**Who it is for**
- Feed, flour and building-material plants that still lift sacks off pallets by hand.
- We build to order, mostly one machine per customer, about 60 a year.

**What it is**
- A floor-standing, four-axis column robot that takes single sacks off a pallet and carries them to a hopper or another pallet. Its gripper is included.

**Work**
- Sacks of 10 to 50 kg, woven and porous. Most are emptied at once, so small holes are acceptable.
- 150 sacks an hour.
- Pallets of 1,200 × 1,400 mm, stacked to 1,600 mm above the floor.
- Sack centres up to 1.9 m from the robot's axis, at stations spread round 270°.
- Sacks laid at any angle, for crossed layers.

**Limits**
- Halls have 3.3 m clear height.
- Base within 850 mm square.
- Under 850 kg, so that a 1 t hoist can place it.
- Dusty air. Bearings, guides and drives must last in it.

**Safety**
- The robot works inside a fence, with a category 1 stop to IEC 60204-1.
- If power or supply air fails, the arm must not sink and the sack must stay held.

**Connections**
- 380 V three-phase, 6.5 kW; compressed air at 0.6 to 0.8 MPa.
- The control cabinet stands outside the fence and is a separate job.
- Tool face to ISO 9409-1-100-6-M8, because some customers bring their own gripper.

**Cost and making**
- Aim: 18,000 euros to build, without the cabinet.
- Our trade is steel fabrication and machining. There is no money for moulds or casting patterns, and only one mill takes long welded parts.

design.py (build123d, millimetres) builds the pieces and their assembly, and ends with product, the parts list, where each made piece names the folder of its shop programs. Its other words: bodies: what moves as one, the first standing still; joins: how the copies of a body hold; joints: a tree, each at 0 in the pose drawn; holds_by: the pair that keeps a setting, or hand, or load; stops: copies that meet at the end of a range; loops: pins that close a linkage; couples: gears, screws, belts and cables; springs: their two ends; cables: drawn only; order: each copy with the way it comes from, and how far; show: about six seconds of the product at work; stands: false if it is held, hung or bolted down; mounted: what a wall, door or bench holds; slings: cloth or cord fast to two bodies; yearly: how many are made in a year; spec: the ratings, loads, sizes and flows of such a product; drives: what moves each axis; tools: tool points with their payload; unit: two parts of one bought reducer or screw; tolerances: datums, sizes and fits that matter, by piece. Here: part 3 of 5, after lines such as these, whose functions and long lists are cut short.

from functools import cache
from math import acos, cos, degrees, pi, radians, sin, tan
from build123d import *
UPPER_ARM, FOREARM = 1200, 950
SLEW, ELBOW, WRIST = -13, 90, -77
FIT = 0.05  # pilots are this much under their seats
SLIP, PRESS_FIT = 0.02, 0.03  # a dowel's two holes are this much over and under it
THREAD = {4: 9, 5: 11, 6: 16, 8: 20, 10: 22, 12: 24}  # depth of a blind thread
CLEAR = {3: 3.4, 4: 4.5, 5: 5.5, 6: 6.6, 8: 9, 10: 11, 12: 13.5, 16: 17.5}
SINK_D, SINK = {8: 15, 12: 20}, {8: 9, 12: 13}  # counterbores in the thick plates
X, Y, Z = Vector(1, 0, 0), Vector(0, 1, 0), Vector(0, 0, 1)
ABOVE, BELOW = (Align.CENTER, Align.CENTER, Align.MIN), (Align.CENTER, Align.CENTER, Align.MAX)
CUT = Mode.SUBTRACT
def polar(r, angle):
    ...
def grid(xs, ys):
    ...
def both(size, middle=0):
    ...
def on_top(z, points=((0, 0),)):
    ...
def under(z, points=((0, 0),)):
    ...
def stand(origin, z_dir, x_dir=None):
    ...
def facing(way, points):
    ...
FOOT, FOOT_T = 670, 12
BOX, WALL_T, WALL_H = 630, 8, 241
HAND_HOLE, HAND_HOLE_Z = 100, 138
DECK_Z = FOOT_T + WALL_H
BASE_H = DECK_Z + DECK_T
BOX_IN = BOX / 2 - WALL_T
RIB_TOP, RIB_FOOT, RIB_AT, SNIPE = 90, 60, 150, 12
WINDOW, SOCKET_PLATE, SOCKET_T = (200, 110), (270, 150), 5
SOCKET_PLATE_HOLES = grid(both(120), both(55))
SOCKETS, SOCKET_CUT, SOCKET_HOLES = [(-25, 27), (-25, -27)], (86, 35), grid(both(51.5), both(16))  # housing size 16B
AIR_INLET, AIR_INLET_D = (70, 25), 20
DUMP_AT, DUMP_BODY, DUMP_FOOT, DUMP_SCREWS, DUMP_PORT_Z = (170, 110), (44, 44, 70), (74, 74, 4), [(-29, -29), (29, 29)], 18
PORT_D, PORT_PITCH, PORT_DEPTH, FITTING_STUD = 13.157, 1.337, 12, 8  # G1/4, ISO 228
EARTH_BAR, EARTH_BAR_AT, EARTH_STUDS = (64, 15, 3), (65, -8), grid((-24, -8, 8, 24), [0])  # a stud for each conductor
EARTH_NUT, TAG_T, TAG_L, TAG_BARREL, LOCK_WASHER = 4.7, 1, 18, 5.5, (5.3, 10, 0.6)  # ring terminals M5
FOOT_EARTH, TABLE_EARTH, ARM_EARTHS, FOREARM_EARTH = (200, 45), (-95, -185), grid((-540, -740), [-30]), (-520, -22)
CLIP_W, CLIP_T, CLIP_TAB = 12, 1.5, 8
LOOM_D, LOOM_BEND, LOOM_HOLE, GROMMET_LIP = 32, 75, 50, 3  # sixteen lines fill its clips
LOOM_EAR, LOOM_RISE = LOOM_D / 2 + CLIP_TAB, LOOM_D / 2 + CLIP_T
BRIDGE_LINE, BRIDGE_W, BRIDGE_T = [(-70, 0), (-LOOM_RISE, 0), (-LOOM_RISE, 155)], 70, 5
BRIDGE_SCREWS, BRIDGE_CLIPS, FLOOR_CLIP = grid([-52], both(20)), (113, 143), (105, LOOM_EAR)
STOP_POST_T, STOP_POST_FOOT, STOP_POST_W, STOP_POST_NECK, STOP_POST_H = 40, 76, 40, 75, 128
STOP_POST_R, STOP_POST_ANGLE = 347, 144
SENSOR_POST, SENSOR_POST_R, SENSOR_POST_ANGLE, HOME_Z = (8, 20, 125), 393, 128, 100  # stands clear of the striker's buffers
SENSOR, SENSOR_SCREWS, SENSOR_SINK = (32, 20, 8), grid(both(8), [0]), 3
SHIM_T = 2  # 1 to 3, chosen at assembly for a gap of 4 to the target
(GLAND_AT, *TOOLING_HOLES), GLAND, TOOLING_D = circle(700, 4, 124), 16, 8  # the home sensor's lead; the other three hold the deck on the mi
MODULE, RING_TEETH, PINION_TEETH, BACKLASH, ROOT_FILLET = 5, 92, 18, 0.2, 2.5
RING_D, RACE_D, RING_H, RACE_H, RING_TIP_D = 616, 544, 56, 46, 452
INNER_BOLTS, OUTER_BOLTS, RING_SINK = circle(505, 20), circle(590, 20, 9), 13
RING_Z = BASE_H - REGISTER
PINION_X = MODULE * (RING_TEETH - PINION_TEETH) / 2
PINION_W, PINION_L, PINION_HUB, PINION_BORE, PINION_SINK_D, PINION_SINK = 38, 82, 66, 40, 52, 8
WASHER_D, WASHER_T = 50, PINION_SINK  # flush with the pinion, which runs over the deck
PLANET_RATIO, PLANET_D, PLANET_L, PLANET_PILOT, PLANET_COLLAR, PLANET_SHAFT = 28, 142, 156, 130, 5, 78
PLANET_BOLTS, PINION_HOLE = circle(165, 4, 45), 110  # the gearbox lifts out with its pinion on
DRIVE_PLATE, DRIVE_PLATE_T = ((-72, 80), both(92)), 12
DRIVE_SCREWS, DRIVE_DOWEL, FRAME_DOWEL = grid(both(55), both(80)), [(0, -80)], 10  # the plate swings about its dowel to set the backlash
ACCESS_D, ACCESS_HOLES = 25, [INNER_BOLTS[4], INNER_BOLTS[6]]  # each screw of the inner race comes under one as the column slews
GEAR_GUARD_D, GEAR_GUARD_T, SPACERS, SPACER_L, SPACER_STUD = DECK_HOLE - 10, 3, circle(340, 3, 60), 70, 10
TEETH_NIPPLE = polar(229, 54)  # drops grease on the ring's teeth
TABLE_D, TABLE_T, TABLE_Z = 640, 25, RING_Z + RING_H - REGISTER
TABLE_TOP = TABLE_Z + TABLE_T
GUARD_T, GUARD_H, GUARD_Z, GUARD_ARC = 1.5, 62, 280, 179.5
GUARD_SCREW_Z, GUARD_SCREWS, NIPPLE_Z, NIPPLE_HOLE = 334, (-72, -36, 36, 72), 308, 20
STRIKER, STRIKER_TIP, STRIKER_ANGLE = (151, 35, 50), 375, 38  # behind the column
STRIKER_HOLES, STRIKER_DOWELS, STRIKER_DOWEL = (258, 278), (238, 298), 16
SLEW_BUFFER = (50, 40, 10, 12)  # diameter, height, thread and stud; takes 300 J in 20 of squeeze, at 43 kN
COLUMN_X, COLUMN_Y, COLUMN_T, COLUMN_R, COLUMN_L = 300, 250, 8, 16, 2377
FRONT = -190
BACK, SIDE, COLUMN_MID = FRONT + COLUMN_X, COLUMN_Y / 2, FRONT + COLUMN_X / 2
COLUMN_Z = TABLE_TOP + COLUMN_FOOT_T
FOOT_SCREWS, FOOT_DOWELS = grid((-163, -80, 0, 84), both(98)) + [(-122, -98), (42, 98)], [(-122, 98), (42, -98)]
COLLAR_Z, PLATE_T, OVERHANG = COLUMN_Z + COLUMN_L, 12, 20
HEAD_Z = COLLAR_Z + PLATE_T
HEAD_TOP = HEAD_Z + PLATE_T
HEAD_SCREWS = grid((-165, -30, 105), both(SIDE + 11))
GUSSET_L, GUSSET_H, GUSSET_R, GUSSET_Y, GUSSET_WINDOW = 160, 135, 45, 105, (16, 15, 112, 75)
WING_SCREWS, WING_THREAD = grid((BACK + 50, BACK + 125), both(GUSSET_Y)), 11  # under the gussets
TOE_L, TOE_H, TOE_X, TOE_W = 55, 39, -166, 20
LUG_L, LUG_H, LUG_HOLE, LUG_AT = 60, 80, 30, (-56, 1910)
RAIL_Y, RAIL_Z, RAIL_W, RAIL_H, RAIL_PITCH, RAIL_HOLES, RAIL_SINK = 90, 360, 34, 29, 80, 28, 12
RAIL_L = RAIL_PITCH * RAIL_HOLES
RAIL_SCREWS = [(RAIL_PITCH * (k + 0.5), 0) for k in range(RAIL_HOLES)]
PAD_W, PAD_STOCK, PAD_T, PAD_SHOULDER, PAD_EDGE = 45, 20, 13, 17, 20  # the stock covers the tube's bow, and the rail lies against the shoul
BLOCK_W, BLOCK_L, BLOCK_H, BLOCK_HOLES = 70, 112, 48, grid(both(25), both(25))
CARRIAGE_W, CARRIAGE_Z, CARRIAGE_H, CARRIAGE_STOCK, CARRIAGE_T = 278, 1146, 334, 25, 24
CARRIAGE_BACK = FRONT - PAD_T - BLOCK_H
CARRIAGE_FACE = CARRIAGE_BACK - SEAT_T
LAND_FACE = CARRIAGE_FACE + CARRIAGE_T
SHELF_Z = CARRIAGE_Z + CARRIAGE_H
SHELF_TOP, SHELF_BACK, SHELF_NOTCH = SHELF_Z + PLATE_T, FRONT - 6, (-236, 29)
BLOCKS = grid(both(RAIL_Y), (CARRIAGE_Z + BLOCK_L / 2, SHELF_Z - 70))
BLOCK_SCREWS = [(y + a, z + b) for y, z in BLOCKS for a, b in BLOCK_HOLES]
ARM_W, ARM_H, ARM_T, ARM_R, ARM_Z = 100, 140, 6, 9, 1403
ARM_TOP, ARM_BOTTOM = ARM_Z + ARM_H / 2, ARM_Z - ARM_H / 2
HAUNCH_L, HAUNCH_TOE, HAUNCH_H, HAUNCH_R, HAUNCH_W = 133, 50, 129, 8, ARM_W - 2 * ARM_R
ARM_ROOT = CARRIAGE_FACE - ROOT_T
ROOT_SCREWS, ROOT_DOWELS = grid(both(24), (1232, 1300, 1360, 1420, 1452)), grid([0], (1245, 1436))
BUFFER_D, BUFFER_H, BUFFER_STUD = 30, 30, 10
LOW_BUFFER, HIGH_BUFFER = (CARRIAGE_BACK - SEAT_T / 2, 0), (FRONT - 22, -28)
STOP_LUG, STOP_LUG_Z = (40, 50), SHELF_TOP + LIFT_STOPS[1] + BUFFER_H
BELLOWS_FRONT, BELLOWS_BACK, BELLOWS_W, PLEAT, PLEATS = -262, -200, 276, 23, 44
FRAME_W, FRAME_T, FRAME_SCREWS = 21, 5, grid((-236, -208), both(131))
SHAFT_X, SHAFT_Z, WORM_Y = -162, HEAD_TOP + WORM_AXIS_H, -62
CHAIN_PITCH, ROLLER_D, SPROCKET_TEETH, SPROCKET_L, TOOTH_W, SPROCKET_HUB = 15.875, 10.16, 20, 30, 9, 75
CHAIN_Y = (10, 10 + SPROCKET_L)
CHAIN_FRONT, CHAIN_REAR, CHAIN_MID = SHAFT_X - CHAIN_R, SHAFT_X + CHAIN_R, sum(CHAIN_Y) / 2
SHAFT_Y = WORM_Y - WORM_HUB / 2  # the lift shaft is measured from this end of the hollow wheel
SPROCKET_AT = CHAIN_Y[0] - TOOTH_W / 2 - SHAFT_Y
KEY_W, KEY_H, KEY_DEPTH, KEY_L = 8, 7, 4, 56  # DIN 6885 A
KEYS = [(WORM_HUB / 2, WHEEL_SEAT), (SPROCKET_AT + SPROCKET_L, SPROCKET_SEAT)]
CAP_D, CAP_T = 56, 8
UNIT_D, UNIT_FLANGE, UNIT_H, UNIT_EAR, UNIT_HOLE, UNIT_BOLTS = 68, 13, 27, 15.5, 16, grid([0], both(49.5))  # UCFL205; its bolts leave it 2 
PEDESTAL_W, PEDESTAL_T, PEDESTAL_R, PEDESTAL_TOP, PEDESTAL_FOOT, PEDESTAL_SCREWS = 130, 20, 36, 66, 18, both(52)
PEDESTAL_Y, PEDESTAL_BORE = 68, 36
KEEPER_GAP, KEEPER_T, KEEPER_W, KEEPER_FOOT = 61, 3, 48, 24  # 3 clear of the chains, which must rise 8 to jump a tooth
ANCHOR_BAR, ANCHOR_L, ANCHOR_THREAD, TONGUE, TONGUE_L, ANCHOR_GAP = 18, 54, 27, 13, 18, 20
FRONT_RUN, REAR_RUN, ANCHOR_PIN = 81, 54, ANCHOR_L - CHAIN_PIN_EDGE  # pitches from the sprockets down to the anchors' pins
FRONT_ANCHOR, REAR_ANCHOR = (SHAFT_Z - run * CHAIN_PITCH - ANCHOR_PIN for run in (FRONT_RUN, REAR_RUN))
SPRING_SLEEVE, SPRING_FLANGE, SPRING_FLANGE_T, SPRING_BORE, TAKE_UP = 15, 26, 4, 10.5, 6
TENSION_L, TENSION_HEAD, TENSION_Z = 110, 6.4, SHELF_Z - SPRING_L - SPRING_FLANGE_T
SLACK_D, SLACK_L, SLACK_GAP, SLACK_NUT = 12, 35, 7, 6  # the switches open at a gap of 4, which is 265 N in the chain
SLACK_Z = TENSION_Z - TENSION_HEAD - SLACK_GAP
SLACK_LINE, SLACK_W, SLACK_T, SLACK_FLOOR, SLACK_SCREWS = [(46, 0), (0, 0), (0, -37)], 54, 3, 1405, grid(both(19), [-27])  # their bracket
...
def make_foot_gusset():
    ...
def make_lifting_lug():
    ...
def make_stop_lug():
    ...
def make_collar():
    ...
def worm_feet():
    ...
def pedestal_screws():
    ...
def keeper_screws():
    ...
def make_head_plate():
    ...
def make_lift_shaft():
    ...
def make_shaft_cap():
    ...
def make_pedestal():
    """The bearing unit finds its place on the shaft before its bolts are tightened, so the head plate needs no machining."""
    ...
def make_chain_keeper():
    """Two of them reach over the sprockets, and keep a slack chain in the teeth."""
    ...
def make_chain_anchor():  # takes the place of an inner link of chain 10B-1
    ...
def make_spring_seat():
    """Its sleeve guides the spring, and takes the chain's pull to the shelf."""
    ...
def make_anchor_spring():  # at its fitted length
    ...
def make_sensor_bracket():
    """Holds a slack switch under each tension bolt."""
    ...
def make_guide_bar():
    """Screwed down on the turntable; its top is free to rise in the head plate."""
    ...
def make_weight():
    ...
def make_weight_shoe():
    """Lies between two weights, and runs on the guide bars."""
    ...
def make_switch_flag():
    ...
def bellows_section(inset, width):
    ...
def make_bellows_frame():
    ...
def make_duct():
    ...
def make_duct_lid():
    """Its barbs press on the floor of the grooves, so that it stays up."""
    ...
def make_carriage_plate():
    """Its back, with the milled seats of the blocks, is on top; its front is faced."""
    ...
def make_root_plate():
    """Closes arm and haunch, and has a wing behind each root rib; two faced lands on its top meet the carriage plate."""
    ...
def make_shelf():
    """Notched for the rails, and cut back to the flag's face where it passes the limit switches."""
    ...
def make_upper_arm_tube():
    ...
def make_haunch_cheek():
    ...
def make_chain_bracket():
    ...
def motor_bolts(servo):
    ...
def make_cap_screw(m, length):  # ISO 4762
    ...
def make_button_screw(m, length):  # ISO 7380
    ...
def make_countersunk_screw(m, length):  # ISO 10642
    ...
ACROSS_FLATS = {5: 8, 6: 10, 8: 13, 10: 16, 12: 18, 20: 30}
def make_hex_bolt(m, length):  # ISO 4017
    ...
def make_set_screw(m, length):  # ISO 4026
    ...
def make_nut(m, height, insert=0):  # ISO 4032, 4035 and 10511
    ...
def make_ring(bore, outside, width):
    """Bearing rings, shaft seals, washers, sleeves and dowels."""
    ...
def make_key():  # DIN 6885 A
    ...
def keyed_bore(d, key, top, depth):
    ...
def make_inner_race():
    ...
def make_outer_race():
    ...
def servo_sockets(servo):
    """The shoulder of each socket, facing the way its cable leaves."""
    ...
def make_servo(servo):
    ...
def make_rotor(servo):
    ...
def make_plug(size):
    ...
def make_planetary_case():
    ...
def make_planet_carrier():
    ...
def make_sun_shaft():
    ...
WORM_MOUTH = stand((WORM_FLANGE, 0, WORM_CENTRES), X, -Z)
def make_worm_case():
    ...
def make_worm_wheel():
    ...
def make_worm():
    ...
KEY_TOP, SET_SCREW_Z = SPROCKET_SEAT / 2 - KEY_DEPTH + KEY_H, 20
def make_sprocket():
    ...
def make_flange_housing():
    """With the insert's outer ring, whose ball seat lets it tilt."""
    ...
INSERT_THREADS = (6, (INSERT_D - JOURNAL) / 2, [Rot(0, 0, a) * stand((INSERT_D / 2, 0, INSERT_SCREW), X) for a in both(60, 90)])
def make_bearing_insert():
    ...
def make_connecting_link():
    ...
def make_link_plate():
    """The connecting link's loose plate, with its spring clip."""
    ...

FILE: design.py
def rail_section(play):
    half = [(RAIL_W / 2, 0), (RAIL_W / 2, 9), (13, 13), (13, 17), (RAIL_W / 2, 21), (RAIL_W / 2, 25), (13, RAIL_H)]
    line = half + [(-x, y) for x, y in half[::-1]]
    return Plane.YZ * outline(*beside(line, -play))


def make_rail():
    with BuildPart() as rail:
        extrude(rail_section(0), RAIL_L, dir=X)
        holes(CLEAR[8], RAIL_H, on_top(RAIL_H, RAIL_SCREWS))
        holes(14, RAIL_SINK, on_top(RAIL_H, RAIL_SCREWS))
    return rail.part


BLOCK_THREADS = (8, 13, on_top(BLOCK_H, BLOCK_HOLES))


def make_rail_block():
    with BuildPart() as runner:
        block(both(40), both(BLOCK_W / 2), (7.5, BLOCK_H))
        block(both(BLOCK_L / 2), both(BLOCK_W / 2 - 1), (7.5, BLOCK_H - 3))
        extrude(rail_section(0.05), BLOCK_L, dir=X, both=True, mode=CUT)
        holes(*BLOCK_THREADS)
    return runner.part


def make_buffer(d, height, m, stud):
    with BuildPart() as buffer:
        turned((0, -stud), (m, -stud), (m, 0), (d, 0), (d, height - 5), (d - 6, height), (0, height))
    return buffer.part


BELLOWS_H = HEAD_Z - SHELF_TOP - 2 * FRAME_T


def make_bellows():
    folds, flap = 2 * PLEATS, 1
    with BuildPart() as bellows:
        loft([Pos(0, 0, flap + (BELLOWS_H - 2 * flap) * k / folds) * bellows_section(PLEAT * (k % 2), 1.5) for k in range(folds + 1)], ruled=True)
        for z in (0, BELLOWS_H - flap):
            extrude(Pos(0, 0, z) * bellows_section(0, FRAME_W - 1), flap, dir=Z)
    return bellows.part


def drag_ends():
    """Fixed and moving end: the side of the loop, and the height above its centre."""
    return (1, DRAG_FIXED - DRAG_BEND), (-1, DRAG_MOVING - DRAG_BEND)


DRAG_OUT = DRAG_R + DRAG_H / 2


def make_drag_chain():
    (_, fixed), (_, moving) = drag_ends()
    line, width = [(DRAG_OUT, fixed), (DRAG_OUT, -DRAG_OUT), (-DRAG_OUT, -DRAG_OUT), (-DRAG_OUT, moving)], DRAG_W / 2
    hinges = [Pos(0, side * DRAG_R, z) for side, top in drag_ends() for z in range(0, top - 10, DRAG_PITCH)]
    hinges += [Rot(-a, 0, 0) * Pos(0, DRAG_R, 0) for a in (45, 90, 135)]
    with BuildPart() as chain:
        extrude(Plane.YZ * bent(line[::-1], DRAG_H, DRAG_OUT - DRAG_H), width, both=True)
        extrude(Plane.YZ * bent(beside(line[::-1], DRAG_WALL), DRAG_H - 2 * DRAG_WALL, DRAG_OUT - DRAG_H + DRAG_WALL), width - DRAG_WALL, both=True, mode=CUT)
        for x in SEPARATORS:
            extrude(Plane.YZ.offset(x) * bent(line[::-1], DRAG_H, DRAG_OUT - DRAG_H), SEPARATOR_T / 2, both=True)
        with Locations(*[hinge * Pos(0, y, 0) for hinge in hinges for y in both(DRAG_H / 2)]):
            Box(DRAG_W, 8, 4, mode=CUT)
        bosses(8, 1, [hinge * stand((side * width, 0, 0), X * side) for hinge in hinges for side in (-1, 1)])
        for side, top in drag_ends():
            block(both(width), (side * (DRAG_OUT - DRAG_WALL), side * (DRAG_OUT + DRAG_LIFT)), (top - 5, top + DRAG_TONGUE))
            holes(CLEAR[5], DRAG_LIFT + DRAG_WALL, facing(Y * side, [(x, side * (DRAG_OUT + DRAG_LIFT), top + DRAG_TONGUE / 2) for x in DRAG_SCREWS]))
    return chain.part


@cache
def make_clip(d):
    ear = d / 2 + CLIP_TAB
    with BuildPart() as clip:
        block((-7, ear), both(CLIP_W / 2), (0, 2 * CLIP_T))
        loop = facing(Y, [(ear, -CLIP_W / 2, d / 2 + CLIP_T)])
        bosses(d + 2 * CLIP_T, CLIP_W, loop)
        holes(d, CLIP_W, [loop[0] * Pos(0, 0, CLIP_W)])
        holes(CLEAR[5], 2 * CLIP_T, on_top(2 * CLIP_T))
    return clip.part


def make_grommet(hole, t):
    """In thick plate the lower lip is only a bead."""
    lip, bore, rim = GROMMET_LIP, hole - 2 * GROMMET_LIP, hole + 2 * GROMMET_LIP
    bead = rim if t <= lip else hole + 2
    with BuildPart() as grommet:
        turned((bore, -lip), (bead - 2, -lip), (bead, 0), (hole, 0), (hole, t), (rim, t), (rim - 2, t + lip), (bore, t + lip))
    return grommet.part


def make_edge_trim():
    """Lines the slot through column and duct; inside the column its lip is only a bead."""
    t = COLUMN_T + DUCT_T
    with BuildPart() as trim:
        loom_slot(Plane.XY.offset(-TRIM_T), TRIM_T, 1, Mode.ADD)
        loom_slot(Plane.XY, t, 0, Mode.ADD)
        loom_slot(Plane.XY.offset(t), TRIM_T, 2, Mode.ADD)
        loom_slot(Plane.XY.offset(-TRIM_T), t + 2 * TRIM_T, -TRIM_T)
    return trim.part

def make_gland():  # M16 x 1.5
    with BuildPart() as gland:
        turned((0, -8), (GLAND, -8), (GLAND, 0), (15.2, 0), (15.2, 5.5), (21.2, 5.5), (21.2, 19), (15.2, 25), (0, 25))
        add(hexagon(19, 0, 3.5))
        holes(10, 33, on_top(25))
    return gland.part


def make_blanking_plug():
    with BuildPart() as plug:
        turned((0, 0), (ACCESS_D - 6, 0), (ACCESS_D - 6, -12), (ACCESS_D - 1, -12), (ACCESS_D + 0.6, -9), (ACCESS_D + 0.6, 0), (ACCESS_D + 5, 0), (ACCESS_D + 4, 2), (0, 2))
    return plug.part


def make_ring_terminal():  # DIN 46234 5-6
    with BuildPart() as tag:
        Cylinder(5, TAG_T, align=ABOVE)
        block((0, 11), both(2), (0, TAG_T))
        bosses(TAG_BARREL, TAG_L - 10, facing(X, [(10, 0, TAG_BARREL / 2)]))
        holes(3.6, TAG_L - 11, facing(X, [(TAG_L, 0, TAG_BARREL / 2)]))
        holes(5.3, TAG_T, on_top(TAG_T))
    return tag.part


def make_spacer():
    with BuildPart() as spacer:
        add(hexagon(ACROSS_FLATS[6], 0, SPACER_L))
        bosses(6, SPACER_STUD, under(0))
        holes(6, THREAD[6], on_top(SPACER_L))
    return spacer.part


def make_grease_nipple():  # DIN 71412 A
    with BuildPart() as nipple:
        turned((0, -6), (6, -6), (6, 3), (4.6, 3), (4.6, 5.5), (6.5, 7), (6.5, 8), (4, 10), (0, 10))
        add(hexagon(7, 0, 3))
        holes(2, 16, on_top(10))
    return nipple.part


def make_sensor():
    with BuildPart() as sensor:
        Box(*SENSOR, align=ABOVE)
        holes(CLEAR[3], SENSOR[2], on_top(SENSOR[2], SENSOR_SCREWS))
        holes(6, SENSOR_SINK, on_top(SENSOR[2], SENSOR_SCREWS))
    return sensor.part


def make_slack_switch():
    with BuildPart() as switch:
        Cylinder(SLACK_D / 2, SLACK_L, align=BELOW)
    return switch.part


def make_socket():
    with BuildPart() as socket:
        block(both(56.5), both(21.5), (0, 5))
        block(both(46.5), both(21.5), (5, 29))
        block(both(SOCKET_CUT[0] / 2 - 3), both(SOCKET_CUT[1] / 2 - 1), (-22, 0))
        block(both(43), both(18), (14, 29), CUT)
        block(both(38), both(13), (14, 26))
        holes(3, 10, on_top(26, grid(range(-28, 29, 8), both(6))))
        holes(CLEAR[4], 5, on_top(5, SOCKET_HOLES))
    return socket.part


def make_air_inlet():
    with BuildPart() as inlet:
        add(hexagon(24, 0, 7))
        turned((0, -25), (AIR_INLET_D, -25), (AIR_INLET_D, 7), (12, 7), (12, 28), (0, 28))
        holes(8, 53, on_top(28))
    return inlet.part


DUMP_SOCKET = Pos(-DUMP_BODY[0] / 2 - 17, 0, DUMP_BODY[2] - 5)
DUMP_PORTS = on_top(DUMP_BODY[2]) + facing(-Y, [(0, -DUMP_BODY[1] / 2, DUMP_PORT_Z)])


def make_dump_valve():
    """Air comes in on top and leaves at the front; the silencer is at the back, the coil at the side."""
    (w, _, h), coil = DUMP_BODY, DUMP_SOCKET.position
    with BuildPart() as valve:
        Box(*DUMP_FOOT, align=ABOVE)
        Box(*DUMP_BODY, align=ABOVE)
        block((-w / 2, coil.X - 15), both(15), (coil.Z - 30, coil.Z))
        bosses(12, PLUG_THREAD, [DUMP_SOCKET])
        holes(PORT_D, PORT_DEPTH, DUMP_PORTS)
        bosses(20, 36, facing(Y, [(0, w / 2, h / 2)]))
        holes(CLEAR[5], DUMP_FOOT[2], on_top(DUMP_FOOT[2], DUMP_SCREWS))
    return valve.part


def make_air_fitting():
    with BuildPart() as fitting:
        turned((0, -FITTING_STUD), (PORT_D, -FITTING_STUD), (PORT_D, 0), (16, 0), (16, FITTING[1]), (0, FITTING[1]))
        add(hexagon(17, 0, 6))
        holes(7, FITTING_STUD + FITTING[1], on_top(FITTING[1]))
    return fitting.part


def race_profile(d, low, high, balls):
    """A bearing's running face from low to high, with a vee for each row."""
    return [(d, low), *[corner for z in balls for corner in ((d, z - 4), (d + 8, z), (d, z + 4))], (d, high)]


CYCLO_TOP, CYCLO_SEAL_Z, CYCLO_CORD = CYCLO_FLANGE + CYCLO_SPIGOT, CYCLO_FLANGE + 7, 3
CYCLO_THREADS, CYCLO_CENTRE = (12, 26, under(-CYCLO_FACE, CYCLO_OUT_BOLTS)), (CENTRE_PLUG, CYCLO_FACE + 18, under(-CYCLO_FACE - 6))
INPUT_WEB = 8  # between the end of a motor's shaft and the head of the screw in it


def input_seat(servo, motor_z, low):
    """The keyed bore that seats on the end of a motor's shaft, and the way of the screw that holds it there."""
    (d, length), m = servo["shaft"], servo["end"]
    keyed_bore(d, servo["key"], motor_z, length)
    holes(CLEAR[m], INPUT_WEB, on_top(motor_z - length))
    holes(2 * m - 1, motor_z - length - INPUT_WEB - low, under(low))


def reducer_case(d, pilot, low, flange, spigot, top, seal_z, cord, inside, bolts, m):
    root, (a, b) = spigot - 1.6 * cord, both(0.7 * cord, seal_z)
    with BuildPart() as case:
        turned((pilot - FIT, low), (pilot - FIT, 0), (d, 0), (d, flange), (spigot - FIT, flange), (spigot - FIT, a), (root, a), (root, b), (spigot - FIT, b), (spigot - FIT, top), *inside[::-1])
        holes(CLEAR[m], flange, on_top(flange, bolts))
    return case.part


def make_cycloidal_case():
    low = 3 - CYCLO_FACE
    return reducer_case(CYCLO_D, CYCLO_PILOT, low, CYCLO_FLANGE, CYCLO_PILOT, CYCLO_TOP, CYCLO_SEAL_Z, CYCLO_CORD, race_profile(140.1, low, CYCLO_TOP, (-10, 20)), CYCLO_BOLTS, 8)


def make_cycloidal_output():
    pilot, top = CYCLO_OUT_PILOT - FIT, CYCLO_TOP - 1
    with BuildPart() as output:
        turned((0, -CYCLO_FACE - 6), (pilot, -CYCLO_FACE - 6), (pilot, -CYCLO_FACE), *race_profile(140, -CYCLO_FACE, top, (-10, 20)), (30.1, top), (30.1, 28), (42, 28), (42, 12), (0, 12))
        holes(*CYCLO_THREADS)
        holes(*CYCLO_CENTRE)
        holes(FRAME_DOWEL + SLIP, 14, under(-CYCLO_FACE, opposite(HUB_DOWEL)))
    return output.part


def make_cycloidal_input():
    top, d = ELBOW_MOTOR_Z - ELBOW_SEAT - 6, ELBOW_ADAPTER["seal"][0]
    with BuildPart() as gear:
        turned((0, 12.1), (40, 12.1), (40, 27.9), (d, 27.9), (d, top), (0, top))
        input_seat(ELBOW_SERVO, ELBOW_MOTOR_Z - ELBOW_SEAT, 12)
    return gear.part


WAVE_TOP, WAVE_SEAL_Z, WAVE_CORD = WAVE_FLANGE + WAVE_SPIGOT, WAVE_FLANGE + 5, 2
WAVE_THREADS, WAVE_CENTRE = (8, 19, under(-WAVE_FACE, WAVE_OUT_BOLTS)), (CENTRE_PLUG, WAVE_FACE + 10, under(4 - WAVE_FACE))


def make_circular_spline():
    inside = race_profile(90.1, 2 - WAVE_FACE, 15, [4]) + [(82.2, 15), (82.2, WAVE_TOP)]
    return reducer_case(WAVE_D, WAVE_PILOT, 2 - WAVE_FACE, WAVE_FLANGE, WAVE_SPIGOT_D, WAVE_TOP, WAVE_SEAL_Z, WAVE_CORD, inside, WAVE_BOLTS, 6)


def make_flexspline():
    top = WAVE_TOP - 1
    with BuildPart() as cup:
        turned((0, 4 - WAVE_FACE), (WAVE_OUT_PILOT, 4 - WAVE_FACE), (WAVE_OUT_PILOT, -WAVE_FACE), *race_profile(90, -WAVE_FACE, 14, [4]), (82, 14), (82, top), (80, top), (80, 14), (0, 14))
        holes(*WAVE_THREADS)
        holes(*WAVE_CENTRE)
        holes(FLANGE_DOWEL_D + SLIP, 10, under(-WAVE_FACE, FLANGE_DOWEL))
    return cup.part


def make_wave_generator():
    top, d = WRIST_MOTOR_Z - WRIST_SEAT - 6, WRIST_ADAPTER["seal"][0]
    with BuildPart() as generator:
        turned((0, 29.1), (79.9, 29.1), (79.9, WAVE_TOP - 3.1), (d, WAVE_TOP - 3.1), (d, top), (0, top))
        input_seat(WRIST_SERVO, WRIST_MOTOR_Z - WRIST_SEAT, 29)
    return generator.part


FITTING, PISTON_Z, PISTON_L, ROD_END = (13, 14), RAM_TAIL + 13, 20, RAM_PINS - FORK_L - 6
CHECK_PORT, CHECK_PITCH, CHECK_STUD = 9.728, 0.907, 6  # G1/8, ISO 228
CHECK_D, CHECK_REACH = 14, HOSE_X - LEVER_X - RAM_BODY / 2  # the valve's mouth stands under its hole in the deck
CHECK_MOUTH = (*polar(FITTING[1], -RAM_TILT), CHECK_REACH)
PILOT, PILOT_AT = (7, 14), 9  # the two ends of the pilot line face each other along the barrel
RAM_THREAD = (CHECK_PORT, CHECK_STUD + 0.5, facing(X, [(RAM_BODY / 2, 0, RAM_PORTS[0])]))
RAM_SWITCH, RAM_SWITCH_L = (RAM_BODY / 2 + 4, 18), 25
RAM_SWITCHES = (PISTON_Z + PISTON_L / 2, PISTON_Z + PISTON_L / 2 + RAM_STROKE)  # over the piston with the needles upright, and with them level


def fork_slot(width, slot, zs):
    block(both(slot / 2), both(RAM_BODY), zs, CUT)
    holes(PIN_D, width, facing(X, [(width / 2, 0, 0)]))


def make_ram_barrel():
    with BuildPart() as barrel:
        with BuildSketch(Plane.XY.offset(CLEVIS_FLOOR)):
            RectangleRounded(RAM_BODY, RAM_BODY, 7)
        extrude(amount=RAM_TAIL + RAM_L - CLEVIS_FLOOR)
        with BuildSketch(Plane.YZ):
            add(outline((-13, -13, 13), (13, -13, 13), (13, RAM_TAIL), (-13, RAM_TAIL)))
        extrude(amount=CLEVIS_W / 2, both=True)
        fork_slot(CLEVIS_W, CLEVIS_SLOT, (-14, CLEVIS_FLOOR))
        holes(RAM_BORE, RAM_STROKE + PISTON_L, under(PISTON_Z))
        holes(RAM_ROD + 0.1, RAM_L, under(PISTON_Z))
        bosses(*FITTING, facing(X, [(RAM_BODY / 2, 0, RAM_PORTS[1])]))
        bosses(*PILOT, under(RAM_PORTS[1], [(RAM_BODY / 2 + PILOT_AT, 0)]))
        holes(*RAM_THREAD)
        for z in RAM_SWITCHES:
            block((RAM_BODY / 2, RAM_SWITCH[0] + 3), both(3, RAM_SWITCH[1]), both(RAM_SWITCH_L / 2, z))
    return barrel.part


def make_check_valve():
    """Keeps the air in a jaw cylinder if its hose bursts; the button on its end vents it by hand."""
    end = CHECK_REACH + CHECK_D / 2
    with BuildPart() as valve:
        turned((0, -CHECK_STUD), (CHECK_PORT, -CHECK_STUD), (CHECK_PORT, 0), (CHECK_D, 0), (CHECK_D, end), (0, end))
        add(hexagon(15, 0, 5))
        bosses(*FITTING, facing(Vector(polar(1, -RAM_TILT)), [(0, 0, CHECK_REACH)]))
        bosses(*PILOT, facing(Y, [(0, 0, PILOT_AT)]))
        bosses(6, 3, on_top(end))
    return valve.part


def make_ram_rod():
    with BuildPart() as rod:
        turned((0, PISTON_Z), (RAM_BORE - 0.1, PISTON_Z), (RAM_BORE - 0.1, PISTON_Z + PISTON_L), (RAM_ROD, PISTON_Z + PISTON_L), (RAM_ROD, ROD_END), (12, ROD_END), (12, ROD_END + 22), (0, ROD_END + 22))
    return rod.part


FORK_THREAD = (12, FORK_L / 2, under(-FORK_L))


def make_fork():  # ISO 8140
    with BuildPart() as fork:
        with BuildSketch(Plane.YZ):
            add(outline((-FORK / 2, -FORK_L), (FORK / 2, -FORK_L), (FORK / 2, 14, 8), (-FORK / 2, 14, 8)))
        extrude(amount=FORK / 2, both=True)
        fork_slot(FORK, FORK_SLOT, (-FORK_L / 2, 14))
        holes(*FORK_THREAD)
    return fork.part


def make_clevis_pin(width):
    d, seat = PIN_D - 0.06, width + 0.2
    with BuildPart() as pin:
        turned((0, 3), (18, 3), (18, 0), (d, 0), (d, -seat), (9, -seat), (9, -seat - 1.15), (d, -seat - 1.15), (d, -seat - 4), (0, -seat - 4))
    return pin.part


PRESS_THREADS = (6, 14, [stand((side * PRESS_BODY[0] / 2, y, PRESS_SCREW_Z - PRESS_Z), X * side) for side in (-1, 1) for y in PRESS_SCREWS])
PRESS_PLATE_THREADS, PRESS_PORTS = (6, PRESS_PLATE[2], under(PRESS_PLATE_Z, PAD_SCREWS)), grid([0], both(12))


def make_press_body():
    height = PRESS_BODY[2]
    with BuildPart() as body:
        with BuildSketch():
            RectangleRounded(*PRESS_BODY[:2], 4)
        extrude(amount=height)
        holes(16.1, height, on_top(height, PRESS_RODS))
        holes(12.1, 10, under(0))
        holes(32, PRESS_STROKE + 16, under(10))
        holes(*PRESS_THREADS)
        bosses(*FITTING, on_top(height, PRESS_PORTS))
        block(both(3, PRESS_BODY[0] / 2 + 3), both(3), (height - 35, height - 10))
    return body.part


def make_press_slide():
    top = PRESS_PLATE_Z + PRESS_PLATE[2]
    with BuildPart() as slide:
        block(both(PRESS_PLATE[0] / 2), both(PRESS_PLATE[1] / 2), (PRESS_PLATE_Z, top))
        bosses(16, PRESS_STROKE + 103, on_top(top, PRESS_RODS))
        turned((0, top), (12, top), (12, 10 + PRESS_STROKE), (31.9, 10 + PRESS_STROKE), (31.9, 26 + PRESS_STROKE), (0, 26 + PRESS_STROKE))
        holes(*PRESS_PLATE_THREADS)
    return slide.part


ISLAND_THREADS, ISLAND_SOCKET = (6, THREAD[6], under(0, ISLAND_SCREWS)), Pos(*ISLAND_PLUG, 56)


def make_valve_island():
    with BuildPart() as island:
        Box(*ISLAND, align=ABOVE)
        for y in VALVES:
            block((VALVE_END, 8), both(12, y), (ISLAND[2], ISLAND_TOP - FITTING[1]))
            bosses(*THROTTLE, facing(-X, [(VALVE_END, y + step, THROTTLE_Z) for step in THROTTLE_PAIR]))
            block((10, 64), both(11, y), (ISLAND[2], ISLAND_SOCKET.position.Z))
        bosses(*FITTING, on_top(ISLAND_TOP - FITTING[1], grid(VALVE_PORTS, VALVES)))
        bosses(8, FITTING[1], on_top(ISLAND_TOP - FITTING[1], grid([ISLAND_INPUTS], [0] + [y + step for y in VALVES[::2] for step in INPUT_PAIR])))
        bosses(16, FITTING[1], facing(Y, [(ISLAND_FEED[0], ISLAND[1] / 2, ISLAND_FEED[1])]))
        bosses(12, PLUG_THREAD, [ISLAND_SOCKET])
        holes(*ISLAND_THREADS)
    return island.part


VALVE_THREAD = (6, THREAD[6], under(0))


def make_bleed_valve():
    """Opens the check valves of the pad's valve and vents the island's six ports; the button on top does so by hand."""
    with BuildPart() as valve:
        Box(*BLEED, align=ABOVE)
        bosses(12, 6, on_top(BLEED[2], [(-10, 0)]))
        bosses(12, 18, on_top(BLEED[2], [(10, 0)]))
        holes(*VALVE_THREAD)
    return valve.part


def make_regulator():
    low, high = REGULATOR_PORTS[1] - 12, REGULATOR_PORTS[0] + 12
    with BuildPart() as regulator:
        turned((0, 0), (28, 0), (28, 18), (22, 20), (22, high + 4), (18, high + 4), (18, REGULATOR_H), (0, REGULATOR_H))
        block(both(12), both(12), (low, high))
        bosses(16, FITTING[1], facing(X, [(12, 0, z) for z in REGULATOR_PORTS]))
        holes(*VALVE_THREAD)
    return regulator.part


# Where things stand
BASE = Location()
COLUMN = Rot(0, 0, SLEW)
ELBOW_AXIS = COLUMN * Pos(-UPPER_ARM, 0, 0)
FORE = ELBOW_AXIS * Rot(0, 0, ELBOW)
WRIST_AXIS = FORE * Pos(-FOREARM, 0, 0)
HAND = WRIST_AXIS * Rot(0, 0, WRIST)
JAWS = [HAND, HAND * Rot(0, 0, 180)]
WALLS = [Rot(0, 0, a) * stand((0, -BOX_IN, FOOT_T), -Y, X) for a in (0, 180, 270, 90)]
PANEL = WALLS[3] * Pos(0, HAND_HOLE_Z, WALL_T)
SENSOR_FOOT = Rot(0, 0, SENSOR_POST_ANGLE) * Pos(SENSOR_POST_R, 0, BASE_H)
HOME = SENSOR_FOOT * stand((-SENSOR_POST[0] / 2, 0, HOME_Z), -X, Z)
STRIKER_END = COLUMN * Rot(0, 0, STRIKER_ANGLE) * Pos(STRIKER_TIP, 0, TABLE_TOP)
DRIVE = COLUMN * Pos(PINION_X, 0, TABLE_TOP)
PLANET = DRIVE * Pos(0, 0, DRIVE_PLATE_T)
PINION = PLANET * Rot(0, 0, -SLEW * RING_TEETH / PINION_TEETH)
PINION_DROP = PLANET_COLLAR + PINION_L
SLEW_MOTOR = PLANET * Pos(0, 0, PLANET_L) * Rot(0, 0, -90)
PADS = [COLUMN * stand((FRONT, -RAIL_Y, RAIL_Z), -X, Z), COLUMN * stand((FRONT, RAIL_Y, RAIL_Z + RAIL_L), -X, -Z)]
WORM_CASE = COLUMN * Pos(SHAFT_X, WORM_Y, SHAFT_Z)
LIFT_MOTOR = WORM_CASE * WORM_MOUTH
SHAFT = COLUMN * stand((SHAFT_X, SHAFT_Y, SHAFT_Z), Y, Z)
SPROCKETS = [SHAFT * Pos(0, 0, SPROCKET_AT + k * SPROCKET_L) for k in range(2)]
BEARING_UNIT = COLUMN * stand((SHAFT_X, PEDESTAL_Y + PEDESTAL_T, SHAFT_Z), Y, -X)
STACK = COLUMN * Pos(CHAIN_REAR, CHAIN_MID, STACK_Z)
TENSION_BOLTS = [COLUMN * p for p in on_top(TENSION_Z, grid([CHAIN_FRONT], CHAIN_Y))]
SLACK_SWITCHES = [COLUMN * p for p in on_top(SLACK_Z, grid([CHAIN_FRONT], CHAIN_Y))]
CHAIN_ANCHORS = [COLUMN * Pos(x, y, z) for x, z in ((CHAIN_FRONT, FRONT_ANCHOR), (CHAIN_REAR, REAR_ANCHOR)) for y in CHAIN_Y]
CHAIN_JOINTS = [anchor * stand((0, 0, ANCHOR_PIN), Y * side, X * -side) for anchor, side in zip(CHAIN_ANCHORS, (1, -1, 1, -1))]
TIE_ROD_L = STACK_H + ANCHOR_GAP + 34
LIMITS = [COLUMN * stand((FRONT, LIMIT_Y, z), -X, Y) for z in LIMIT_Z]
HATCHES = [COLUMN * stand((BACK, CHAIN_MID, z), X, Z) for z in HATCH_Z]
LEAD_CLIP_PLACES = [COLUMN * stand((FRONT, LEAD_Y + LEAD_EAR, z), -X, -Y) for z in LEAD_CLIPS] + [COLUMN * stand((TOP_LEAD_CLIP[0], -SIDE, TOP_LEAD_CLIP[1]), -Y, Z)]
TWIN_CLIP_PLACE = COLUMN * stand((CARRIAGE_BACK, *TWIN_CLIP), X, -Z)
DUMP_VALVE = Pos(*DUMP_AT, FOOT_T)
GEAR_GUARD = COLUMN * Pos(0, 0, TABLE_Z - SPACER_L - GEAR_GUARD_T)
DUCT = COLUMN * Pos(DUCT_X, -SIDE, DUCT_Z) * Rot(0, 0, 180)
DUCT_CLIP_PLACES = [COLUMN * stand((x, -SIDE - DUCT_T, z), -Y, X) for x, z in duct_screws()]
DRAG = COLUMN * Pos(DRAG_X, DRAG_Y, DRAG_BEND)
RELIEF_CLIPS = [COLUMN * stand((FIXED_CLIP[0], -SIDE, FIXED_CLIP[1]), -Y, X), COLUMN * stand((MOVING_CLIP[0], BRACKET_Y, MOVING_CLIP[1]), Y, -Z)]
CYCLO, WAVE = ELBOW_AXIS * Pos(0, 0, ELBOW_SEAT), WRIST_AXIS * Pos(0, 0, WRIST_SEAT)
ELBOW_MOTOR, WRIST_MOTOR = ELBOW_AXIS * Pos(0, 0, ELBOW_MOTOR_Z), WRIST_AXIS * Pos(0, 0, WRIST_MOTOR_Z)
ELBOW_STOP = ELBOW_AXIS * Pos(STOP_PIN_X, 0, ARM_BOTTOM)
FORE_ENDS = [FORE * Rot(0, 0, 180), WRIST_AXIS]
POSTS = [ELBOW_AXIS * Pos(ARM_POST_X, 0, ELBOW_TOP), FORE * Pos(ELBOW_POST_X, 0, TUBE_TOP) * Rot(0, 0, -90), FORE * Pos(WRIST_POST_X, 0, TUBE_TOP)]
POST_CLIPS = [post * stand((POST_W / 2, 0, h - POST_CLIP), X, way) for post, h, way in zip(POSTS, (ARM_POST_H, ELBOW_POST_H), (Y, -Y))]
ARM_CLIP_PLACES = [COLUMN * Pos(x, CLIP_EAR, ARM_TOP) * Rot(0, 0, -90) for x in ARM_CLIPS] + POST_CLIPS[:1]
FORE_CLIP_PLACES = [FORE * Pos(x, CLIP_EAR, TUBE_TOP) * Rot(0, 0, -90) for x in FOREARM_CLIPS] + POST_CLIPS[1:]
LOOM_CLIP_PLACES = ([Pos(*FLOOR_CLIP, FOOT_T) * Rot(0, 0, -90)] + [stand((-LOOM_RISE, -LOOM_EAR, FOOT_T + z), X, Y) for z in BRIDGE_CLIPS]
                    + [COLUMN * stand((LOOM_EAR, LOOM_RISE, HOLDER_Z + z), -Y, -X) for z in HOLDER_CLIPS])
STUD_TAGS = [PANEL * Pos(*stud, -EARTH_BAR[2] - EARTH_NUT) * Rot(0, 0, -90) * Rot(180, 0, 0) for stud in earth_studs()]
LINK_TAGS = [Pos(*FOOT_EARTH, FOOT_T), COLUMN * Pos(*TABLE_EARTH, TABLE_TOP), *[COLUMN * Pos(*p, ARM_TOP) * Rot(0, 0, a) for p, a in zip(ARM_EARTHS, (0, 180))],
             FORE * Pos(*FOREARM_EARTH, TUBE_TOP)]
TOOL = HAND * Pos(0, 0, TOOL_Z)
GRIP = HAND * Pos(0, 0, GRIP_DECK_TOP)
HOSE_CLIP_PLACES = [POSTS[2] * stand((POST_W / 2, 0, LOW_CLIP), X, -Y), POSTS[2] * Pos(0, 0, WRIST_POST_H) * Rot(0, 0, TOP_CLIP_ANGLE - 90), TOOL * stand((*GRIP_CLIP, -TOOL_PLATE_T), -Z, -Y)]
PRESS_FOOT = HAND * Pos(0, 0, PRESS_Z)
BARS = [jaw * stand((0, -BAR_Y, BAR_Z), X, Y) for jaw in JAWS]
LEGS = [jaw * stand((side * (LEG_X + LEG_T), -BAR_Y, BAR_Z), X * -side, Y * -side) for jaw in JAWS for side in (-1, 1)]
RAMS = [jaw * Pos(LEVER_X, PIVOT_Y, PIVOT_Z) * Rot(90 + RAM_TILT, 0, 0) for jaw in JAWS]
CHECK_VALVES = [ram * stand((RAM_BODY / 2, 0, RAM_PORTS[0]), X, Y) for ram in RAMS]
FORK_PINS = [ram * stand((-FORK / 2, 0, RAM_PINS), -X, Y) for ram in RAMS]
PIVOT_PINS = [ram * stand((CLEVIS_W / 2, 0, 0), X, Y) for ram in RAMS]
LEG_TIES = [HAND * Pos(x, 0, BAR_Z + LEG_TIE_Z) for x in both(LEG_X + LEG_T / 2)]
VALVE_ISLAND = GRIP * Pos(ISLAND_X, 0, 0)
SERVOS = {"Slew": (SLEW_MOTOR, SLEW_SERVO), "Lift": (LIFT_MOTOR, LIFT_SERVO), "Elbow": (ELBOW_MOTOR, ELBOW_SERVO), "Wrist": (WRIST_MOTOR, WRIST_SERVO)}
PLUGS = {name: [motor * p for p in servo_sockets(servo)] for name, (motor, servo) in SERVOS.items()}


def at(frames, places, piece):
    """Copies of a piece at each place of each frame."""
    return [frame * place * piece for frame in (frames if isinstance(frames, list) else [frames]) for place in places]


def motor_screws(name, length):
    motor, servo = SERVOS[name]
    return at(motor, on_top(servo["flange"], motor_bolts(servo)), make_cap_screw(servo["screw"], length))


def input_screw(name):
    motor, servo = SERVOS[name]
    return at(motor, under(-servo["shaft"][1] - INPUT_WEB), make_cap_screw(servo["end"], 20))


if __name__ == "__main__":
    HERE = [Location()]
    inner_6902, outer_6902, frame_dowel = make_ring(15, 19.2, 7), make_ring(19.6, 28, 7), make_ring(0, FRAME_DOWEL, 24)
    assembly = Compound(children=[
        BASE * make_foot_plate(),  # Foot plate-1
        *at(WALLS[:3], HERE, make_base_wall()),  # Base wall
        WALLS[3] * make_socket_wall(),  # Socket wall-1
        *at(WALLS, [stand((x - WALL_T / 2, 0, 0), X, -Z) for x in both(RIB_AT)], make_base_rib()),  # Base rib
        Pos(0, 0, DECK_Z) * make_base_deck(),  # Base deck-1
        Rot(0, 0, STOP_POST_ANGLE) * stand((STOP_POST_R - STOP_POST_T / 2, 0, BASE_H), X, Y) * make_stop_post(),  # Stop post-1
        SENSOR_FOOT * make_sensor_post(),  # Sensor post-1
        *at([HOME, *LIMITS], HERE, make_sensor_shim()),  # Sensor shim
        HOME * Pos(0, 0, SHIM_T) * make_sensor(),  # Home sensor-1
        *at([HOME, *LIMITS], on_top(SHIM_T + SENSOR[2] - SENSOR_SINK, SENSOR_SCREWS), make_cap_screw(3, 12)),  # Sensor screw
        Pos(*GLAND_AT, BASE_H) * make_gland(),  # Gland-1
        stand((0, 0, FOOT_T), -Y, X) * make_cable_bridge(),  # Cable bridge-1
        *at(BASE, on_top(FOOT_T + BRIDGE_T, BRIDGE_SCREWS), make_cap_screw(6, 12)),  # Bridge screw
        GEAR_GUARD * make_grommet(LOOM_HOLE, GEAR_GUARD_T),  # Grommet-1
        *at(LOOM_CLIP_PLACES, HERE, make_clip(LOOM_D)),  # Loom clip
        *at(LOOM_CLIP_PLACES, on_top(2 * CLIP_T), make_button_screw(5, 10)),  # Loom clip screw
        PANEL * make_socket_plate(),  # Socket plate-1
        *at(PANEL, on_top(SOCKET_T, SOCKET_PLATE_HOLES), make_cap_screw(6, 12)),  # Socket plate screw
        *at(PANEL, on_top(SOCKET_T, SOCKETS), make_socket()),  # Socket
        *at(PANEL, on_top(SOCKET_T + 5, socket_screws()), make_cap_screw(4, 10)),  # Socket screw
        PANEL * Pos(*AIR_INLET, SOCKET_T) * make_air_inlet(),  # Air inlet-1
        *at(PANEL, under(0, [AIR_INLET]), make_nut(20, 10)),  # Air inlet nut
        DUMP_VALVE * make_dump_valve(),  # Dump valve-1
        *at(DUMP_VALVE, DUMP_PORTS, make_air_fitting()),  # Air fitting
        *at(DUMP_VALVE, on_top(DUMP_FOOT[2], DUMP_SCREWS), make_cap_screw(5, 12)),  # Dump valve screw
        PANEL * Pos(*EARTH_BAR_AT, -EARTH_BAR[2]) * make_earth_bar(),  # Earth bar-1
        *at(PANEL, on_top(SOCKET_T, earth_studs()), make_hex_bolt(5, 25)),  # Earth bolt
        *at(STUD_TAGS, on_top(-EARTH_NUT) + on_top(TAG_T + LOCK_WASHER[2]), make_nut(5, EARTH_NUT)),  # Earth nut
        *at(STUD_TAGS + LINK_TAGS, HERE, make_ring_terminal()),  # Earth terminal
        *at(STUD_TAGS + LINK_TAGS, on_top(TAG_T), make_ring(*LOCK_WASHER)),  # Lock washer
        *at(LINK_TAGS, on_top(TAG_T + LOCK_WASHER[2]), make_button_screw(5, 10)),  # Earth screw
        Pos(0, 0, RING_Z) * make_inner_race(),  # Inner race-1
        *at(BASE, on_top(RING_Z + RACE_H - RING_SINK, INNER_BOLTS), make_cap_screw(12, 50)),  # Inner race screw

        COLUMN * Pos(0, 0, RING_Z) * make_outer_race(),  # Outer race-1
        COLUMN * Pos(0, 0, TABLE_Z) * make_turntable(),  # Turntable-1

        *at(COLUMN, on_top(TABLE_TOP, OUTER_BOLTS), make_hex_bolt(12, 45)),  # Turntable bolt
        *at(COLUMN, on_top(TABLE_TOP, ACCESS_HOLES), make_blanking_plug()),  # Blanking plug
        *at(COLUMN, on_top(TABLE_TOP - 12, FOOT_DOWELS + shifted(DRIVE_DOWEL, PINION_X)), frame_dowel),  # Turntable dowel
        *at(COLUMN, [Pos(0, 0, GUARD_Z) * Rot(0, 0, a) for a in (0, 180)], make_ring_guard()),  # Ring guard
        *at([COLUMN, COLUMN * Rot(0, 0, 180)], guard_screws(TABLE_D / 2 + GUARD_T, GUARD_SCREW_Z), make_button_screw(5, 10)),  # Guard screw
        STRIKER_END * make_striker(),  # Striker-1
        *at(COLUMN, on_top(TABLE_TOP - 22, along_striker(STRIKER_DOWELS)), make_ring(0, STRIKER_DOWEL, 60)),  # Striker dowel
        *at(COLUMN, on_top(TABLE_TOP + STRIKER[2], along_striker(STRIKER_HOLES)), make_cap_screw(12, 70)),  # Striker screw
        *at(STRIKER_END, slew_buffers(), make_buffer(*SLEW_BUFFER)),  # Slew buffer
        COLUMN * Pos(0, 0, TABLE_TOP) * make_column_foot(),  # Column foot-1
        *at(COLUMN, under(TABLE_Z + SINK[12], FOOT_SCREWS), make_cap_screw(12, 30)),  # Foot screw
        *at(COLUMN, under(TABLE_Z + SINK[8], WING_SCREWS), make_cap_screw(8, 25)),  # Wing screw
        COLUMN * Pos(COLUMN_MID, 0, COLUMN_Z) * make_column_tube(),  # Column tube-1
        *at(PADS, HERE, make_rail_pad()),  # Rail pad
        *at(COLUMN, [stand((BACK, y + COLUMN_T / 2, COLUMN_Z), -Y, X) for y in both(GUSSET_Y)], make_rear_gusset()),  # Rear gusset
        *at(COLUMN, [stand((TOE_X - side * COLUMN_T / 2, side * SIDE, COLUMN_Z), X * side, Y * side) for side in (-1, 1)], make_foot_gusset()),  # Foot gusset
        *at(COLUMN, [stand((LUG_AT[0] - side * PLATE_T / 2, side * SIDE, LUG_AT[1]), X * side, Y * side) for side in (-1, 1)], make_lifting_lug()),  # Lifting lug
        COLUMN * Pos(FRONT, HIGH_BUFFER[1], STOP_LUG_Z) * make_stop_lug(),  # Stop lug-1
        COLUMN * Pos(0, 0, COLLAR_Z) * make_collar(),  # Collar-1
        *at(COLUMN, on_top(TABLE_TOP, [LOW_BUFFER]) + under(STOP_LUG_Z, [HIGH_BUFFER]), make_buffer(BUFFER_D, BUFFER_H, 8, BUFFER_STUD)),  # Buffer
        *at(PADS, on_top(PAD_T), make_rail()),  # Rail
        *at(PADS, on_top(PAD_T + RAIL_H - RAIL_SINK, RAIL_SCREWS), make_cap_screw(8, 30)),  # Rail screw
        *at(COLUMN, on_top(TABLE_TOP, guide_bars()), make_guide_bar()),  # Guide bar
        *at(COLUMN, under(TABLE_Z + SINK[8], guide_bars()), make_cap_screw(8, 30)),  # Guide bar screw
        *at(HATCHES, HERE, make_hatch_cover()),  # Hatch cover
        *at(HATCHES, on_top(HATCH_T, HATCH_SCREWS), make_button_screw(5, 12)),  # Hatch screw
        *at(LIMITS, on_top(SHIM_T), make_sensor()),  # Limit switch
        *at(LEAD_CLIP_PLACES, HERE, make_clip(LEAD_D)),  # Lead clip
        *at(LEAD_CLIP_PLACES, on_top(2 * CLIP_T), make_button_screw(5, 10)),  # Lead clip screw
        COLUMN * Pos(0, 0, TABLE_Z) * make_grommet(LOOM_HOLE, TABLE_T),  # Loom bush-1
        COLUMN * Pos(0, 0, HOLDER_Z) * make_loom_bracket(),  # Loom bracket-1
        *at(COLUMN, facing(X, [(BACK, y, HOLDER_Z + z) for y, z in HOLDER_SCREWS]), make_button_screw(6, 16)),  # Loom bracket screw
        COLUMN * stand((DUCT_X, COLUMN_T - SIDE, LOOM_SLOT_Z), -Y, X) * make_edge_trim(),  # Edge trim-1
        COLUMN * Pos(*TEETH_NIPPLE, TABLE_TOP) * make_grease_nipple(),  # Grease nipple-1
        *at(COLUMN, under(TABLE_Z, SPACERS), make_spacer()),  # Spacer
        GEAR_GUARD * make_gear_guard(),  # Gear guard-1
        *at(GEAR_GUARD, under(0, SPACERS), make_cap_screw(6, 12)),  # Gear guard screw

        DRIVE * make_drive_plate(),  # Drive plate-1
        *at(DRIVE, on_top(DRIVE_PLATE_T, DRIVE_SCREWS), make_cap_screw(10, 35)),  # Drive plate screw
        PLANET * make_planetary_case(),  # Planetary case-1
        *at(DRIVE, under(0, PLANET_BOLTS), make_countersunk_screw(10, 30)),  # Planetary bolt
        PINION * make_planet_carrier(),  # Planet carrier-1
        PINION * Pos(0, 0, -PINION_DROP) * make_pinion(),  # Pinion-1
        *at(PINION, under(PINION_SINK - PINION_DROP), make_pinion_washer()),  # Pinion washer
        *at(PINION, under(PINION_SINK - PINION_DROP - WASHER_T), make_cap_screw(16, 35)),  # Pinion screw
        PLANET * Rot(0, 0, -90) * make_sun_shaft(),  # Sun shaft-1
        SLEW_MOTOR * make_servo(SLEW_SERVO),  # Slew motor-1
        SLEW_MOTOR * make_rotor(SLEW_SERVO),  # Slew rotor-1
        *motor_screws("Slew", 25),  # Slew motor screw
        *at(PLUGS["Slew"] + PLUGS["Lift"], HERE, make_plug(23)),  # Plug M23

        COLUMN * Pos(0, 0, HEAD_Z) * make_head_plate(),  # Head plate-1
        *at(COLUMN, on_top(HEAD_TOP, HEAD_SCREWS), make_cap_screw(8, 30)),  # Head screw
        WORM_CASE * make_worm_case(),  # Worm case-1
        *at(COLUMN, under(HEAD_Z, worm_feet()), make_cap_screw(10, 30)),  # Worm case screw
        SHAFT * make_worm_wheel(),  # Worm wheel-1
        LIFT_MOTOR * make_worm(),  # Worm-1
        LIFT_MOTOR * make_servo(LIFT_SERVO),  # Lift motor-1
        LIFT_MOTOR * make_rotor(LIFT_SERVO),  # Lift rotor-1
        *motor_screws("Lift", 25),  # Lift motor screw
        SHAFT * make_lift_shaft(),  # Lift shaft-1
        *at(SHAFT, [stand((d / 2 - KEY_DEPTH, 0, z), X, Z) for z, d in KEYS], make_key()),  # Key
        *at(SHAFT, under(0), make_shaft_cap()),  # Shaft cap
        *at(SHAFT, under(-CAP_T), make_countersunk_screw(10, 25)),  # Shaft cap screw
        *at(SPROCKETS, HERE, make_sprocket()),  # Sprocket
        *at(SPROCKETS, facing(X, [(KEY_TOP + 16, 0, SET_SCREW_Z)]), make_set_screw(8, 16)),  # Sprocket screw
        COLUMN * stand((SHAFT_X, PEDESTAL_Y, SHAFT_Z), Y, -X) * make_pedestal(),  # Pedestal-1
        *at(COLUMN, on_top(HEAD_TOP + PEDESTAL_FOOT, pedestal_screws()), make_cap_screw(10, 30)),  # Pedestal screw
        *at(BEARING_UNIT, HERE, make_bearing_insert()),  # Lift bearing inner
        *at(BEARING_UNIT, HERE, make_flange_housing()),  # Lift bearing outer
        *at(BEARING_UNIT, [p * Pos(0, 0, 6 - INSERT_THREADS[1] - FIT / 4) for p in INSERT_THREADS[2]], make_set_screw(6, 6)),  # Bearing set screw
        *at(BEARING_UNIT, on_top(UNIT_FLANGE, UNIT_BOLTS), make_ring(13, 24, 2.5)),  # Bearing washer
        *at(BEARING_UNIT, on_top(UNIT_FLANGE + 2.5, UNIT_BOLTS), make_hex_bolt(12, 35)),  # Bearing bolt
        *at(COLUMN, [stand((SHAFT_X, CHAIN_MID, HEAD_TOP), Y * -side, X * side) for side in (1, -1)], make_chain_keeper()),  # Chain keeper
        *at(COLUMN, on_top(HEAD_TOP + KEEPER_T, keeper_screws()), make_cap_screw(5, 12)),  # Keeper screw

        *at(STACK, [Pos(0, 0, z) for z in SHOE_Z], make_weight_shoe()),  # Weight shoe
        *at(STACK, [Pos(0, 0, z) for z in WEIGHT_Z], make_weight()),  # Weight
        *at(STACK, on_top(STACK_H + ANCHOR_GAP + 20, TIES), make_set_screw(10, TIE_ROD_L)),  # Tie rod
        *at(STACK, under(0, TIES), make_nut(10, 8.4, 3)),  # Tie rod nut
        *at(TENSION_BOLTS, under(0), make_hex_bolt(10, TENSION_L)),  # Tension bolt
        *at(TENSION_BOLTS, HERE, make_spring_seat()),  # Spring seat
        *at(TENSION_BOLTS, on_top(SPRING_FLANGE_T), make_anchor_spring()),  # Anchor spring
        *at(TENSION_BOLTS, on_top(SHELF_TOP + TAKE_UP - TENSION_Z), make_nut(10, 8.4, 3)),  # Stop nut
        *at([anchor * Rot(180, 0, 0) for anchor in CHAIN_ANCHORS] + [STACK * p for p in on_top(STACK_H, TIES)], HERE, make_nut(10, 8.4)),  # Anchor nut
        *at(CHAIN_ANCHORS, HERE, make_chain_anchor()),  # Chain anchor
        *at(CHAIN_JOINTS, HERE, make_connecting_link()),  # Connecting link
        *at(CHAIN_JOINTS, HERE, make_link_plate()),  # Link plate
        COLUMN * stand((LAND_FACE, CHAIN_MID, SLACK_FLOOR), -Y, X) * make_sensor_bracket(),  # Sensor bracket-1
        *at(COLUMN, facing(X, [(LAND_FACE + SLACK_T, y, z) for y, z in shifted(SLACK_SCREWS, CHAIN_MID, SLACK_FLOOR)]), make_cap_screw(5, 12)),  # Sensor bracket screw
        *at(SLACK_SWITCHES, HERE, make_slack_switch()),  # Slack switch
        *at(SLACK_SWITCHES, on_top(SLACK_FLOOR - SLACK_Z) + under(SLACK_FLOOR - SLACK_T - SLACK_Z), make_nut(SLACK_D, SLACK_NUT)),  # Switch nut
        TWIN_CLIP_PLACE * make_clip(TWIN_D),  # Twin clip-1
        *at(TWIN_CLIP_PLACE, on_top(2 * CLIP_T), make_button_screw(5, 10)),  # Twin clip screw
        COLUMN * stand((FLAG_X, LIMIT_Y, SHELF_Z), -Y, X) * make_switch_flag(),  # Switch flag-1
        *at(COLUMN, under(SHELF_Z - FLAG_T, shifted(FLAG_SCREWS, FLAG_X, LIMIT_Y)), make_cap_screw(5, 12)),  # Flag screw

        *at(COLUMN, [Pos(0, 0, z) for z in (SHELF_TOP, HEAD_Z - FRAME_T)], make_bellows_frame()),  # Bellows frame
        COLUMN * Pos(0, 0, SHELF_TOP + FRAME_T) * make_bellows(),  # Bellows-1
        *at(COLUMN, under(SHELF_Z, FRAME_SCREWS) + on_top(HEAD_TOP, FRAME_SCREWS), make_cap_screw(4, 16)),  # Bellows screw
        DUCT * make_duct(),  # Duct-1
        *at(DUCT_CLIP_PLACES, HERE, make_clip(DUCT_CLIP_D)),  # Duct clip
        *at(DUCT_CLIP_PLACES, on_top(2 * CLIP_T), make_button_screw(5, 12)),  # Duct screw
        DUCT * Pos(0, DUCT_H, 0) * make_duct_lid(),  # Duct lid-1
        DRAG * make_drag_chain(),  # Drag chain-1
        *at(RELIEF_CLIPS, HERE, make_clip(CLIP_D)),  # Relief clip
        *at(COLUMN, facing(-Y, [(x, -SIDE - DRAG_LIFT - DRAG_WALL, z) for x, z in drag_screws(DRAG_FIXED)] + [(FIXED_CLIP[0], -SIDE - 2 * CLIP_T, FIXED_CLIP[1])]), make_button_screw(5, 12)),  # Drag chain screw
        *at(COLUMN, facing(Y, [(x, BRACKET_Y + DRAG_LIFT + DRAG_WALL, z) for x, z in drag_screws(DRAG_MOVING)]) + facing(Y, [(MOVING_CLIP[0], BRACKET_Y + 2 * CLIP_T, MOVING_CLIP[1])]), make_button_screw(5, 16)),  # Drag chain end screw
        *at(COLUMN, facing(-Y, [(x, BRACKET_Y - BRACKET_T, z) for x, z in drag_screws(DRAG_MOVING) + [MOVING_CLIP]]), make_nut(5, 4.7, 1.5)),  # Drag chain nut
        COLUMN * Pos(0, 0, BRACKET_Z) * make_chain_bracket(),  # Chain bracket-1
        *at(COLUMN, facing(-X, [(CARRIAGE_FACE - BRACKET_T, y, z) for y, z in BRACKET_SCREWS]), make_cap_screw(6, 16)),  # Bracket screw

        *at(COLUMN, [stand((FRONT - PAD_T, y, z), -X, Z) for y, z in BLOCKS], make_rail_block()),  # Rail block
        COLUMN * stand((CARRIAGE_FACE, 0, CARRIAGE_Z), X, Y) * make_carriage_plate(),  # Carriage plate-1
        *at(COLUMN, facing(-X, [(CARRIAGE_FACE, y, z) for y, z in BLOCK_SCREWS]), make_cap_screw(8, 30)),  # Block screw
        COLUMN * Pos(0, 0, SHELF_Z) * make_shelf(),  # Shelf-1
        COLUMN * stand((ARM_ROOT, 0, ARM_Z), X, Y) * make_root_plate(),  # Root plate-1
        *at(COLUMN, facing(X, [(CARRIAGE_FACE - 12, y, z) for y, z in ROOT_DOWELS]), frame_dowel),  # Root dowel
        *at(COLUMN, facing(X, [(LAND_FACE - SINK[12], y, z) for y, z in ROOT_SCREWS]), make_cap_screw(12, 30)),  # Root screw
        COLUMN * stand((ARM_ROOT, 0, ARM_Z), -X, -Y) * make_upper_arm_tube(),  # Upper arm tube-1
        *at(COLUMN, [stand((ARM_ROOT, y, ARM_BOTTOM), Y, -X) for y in (-HAUNCH_W / 2, HAUNCH_W / 2 - ARM_T)], make_haunch_cheek()),  # Haunch cheek
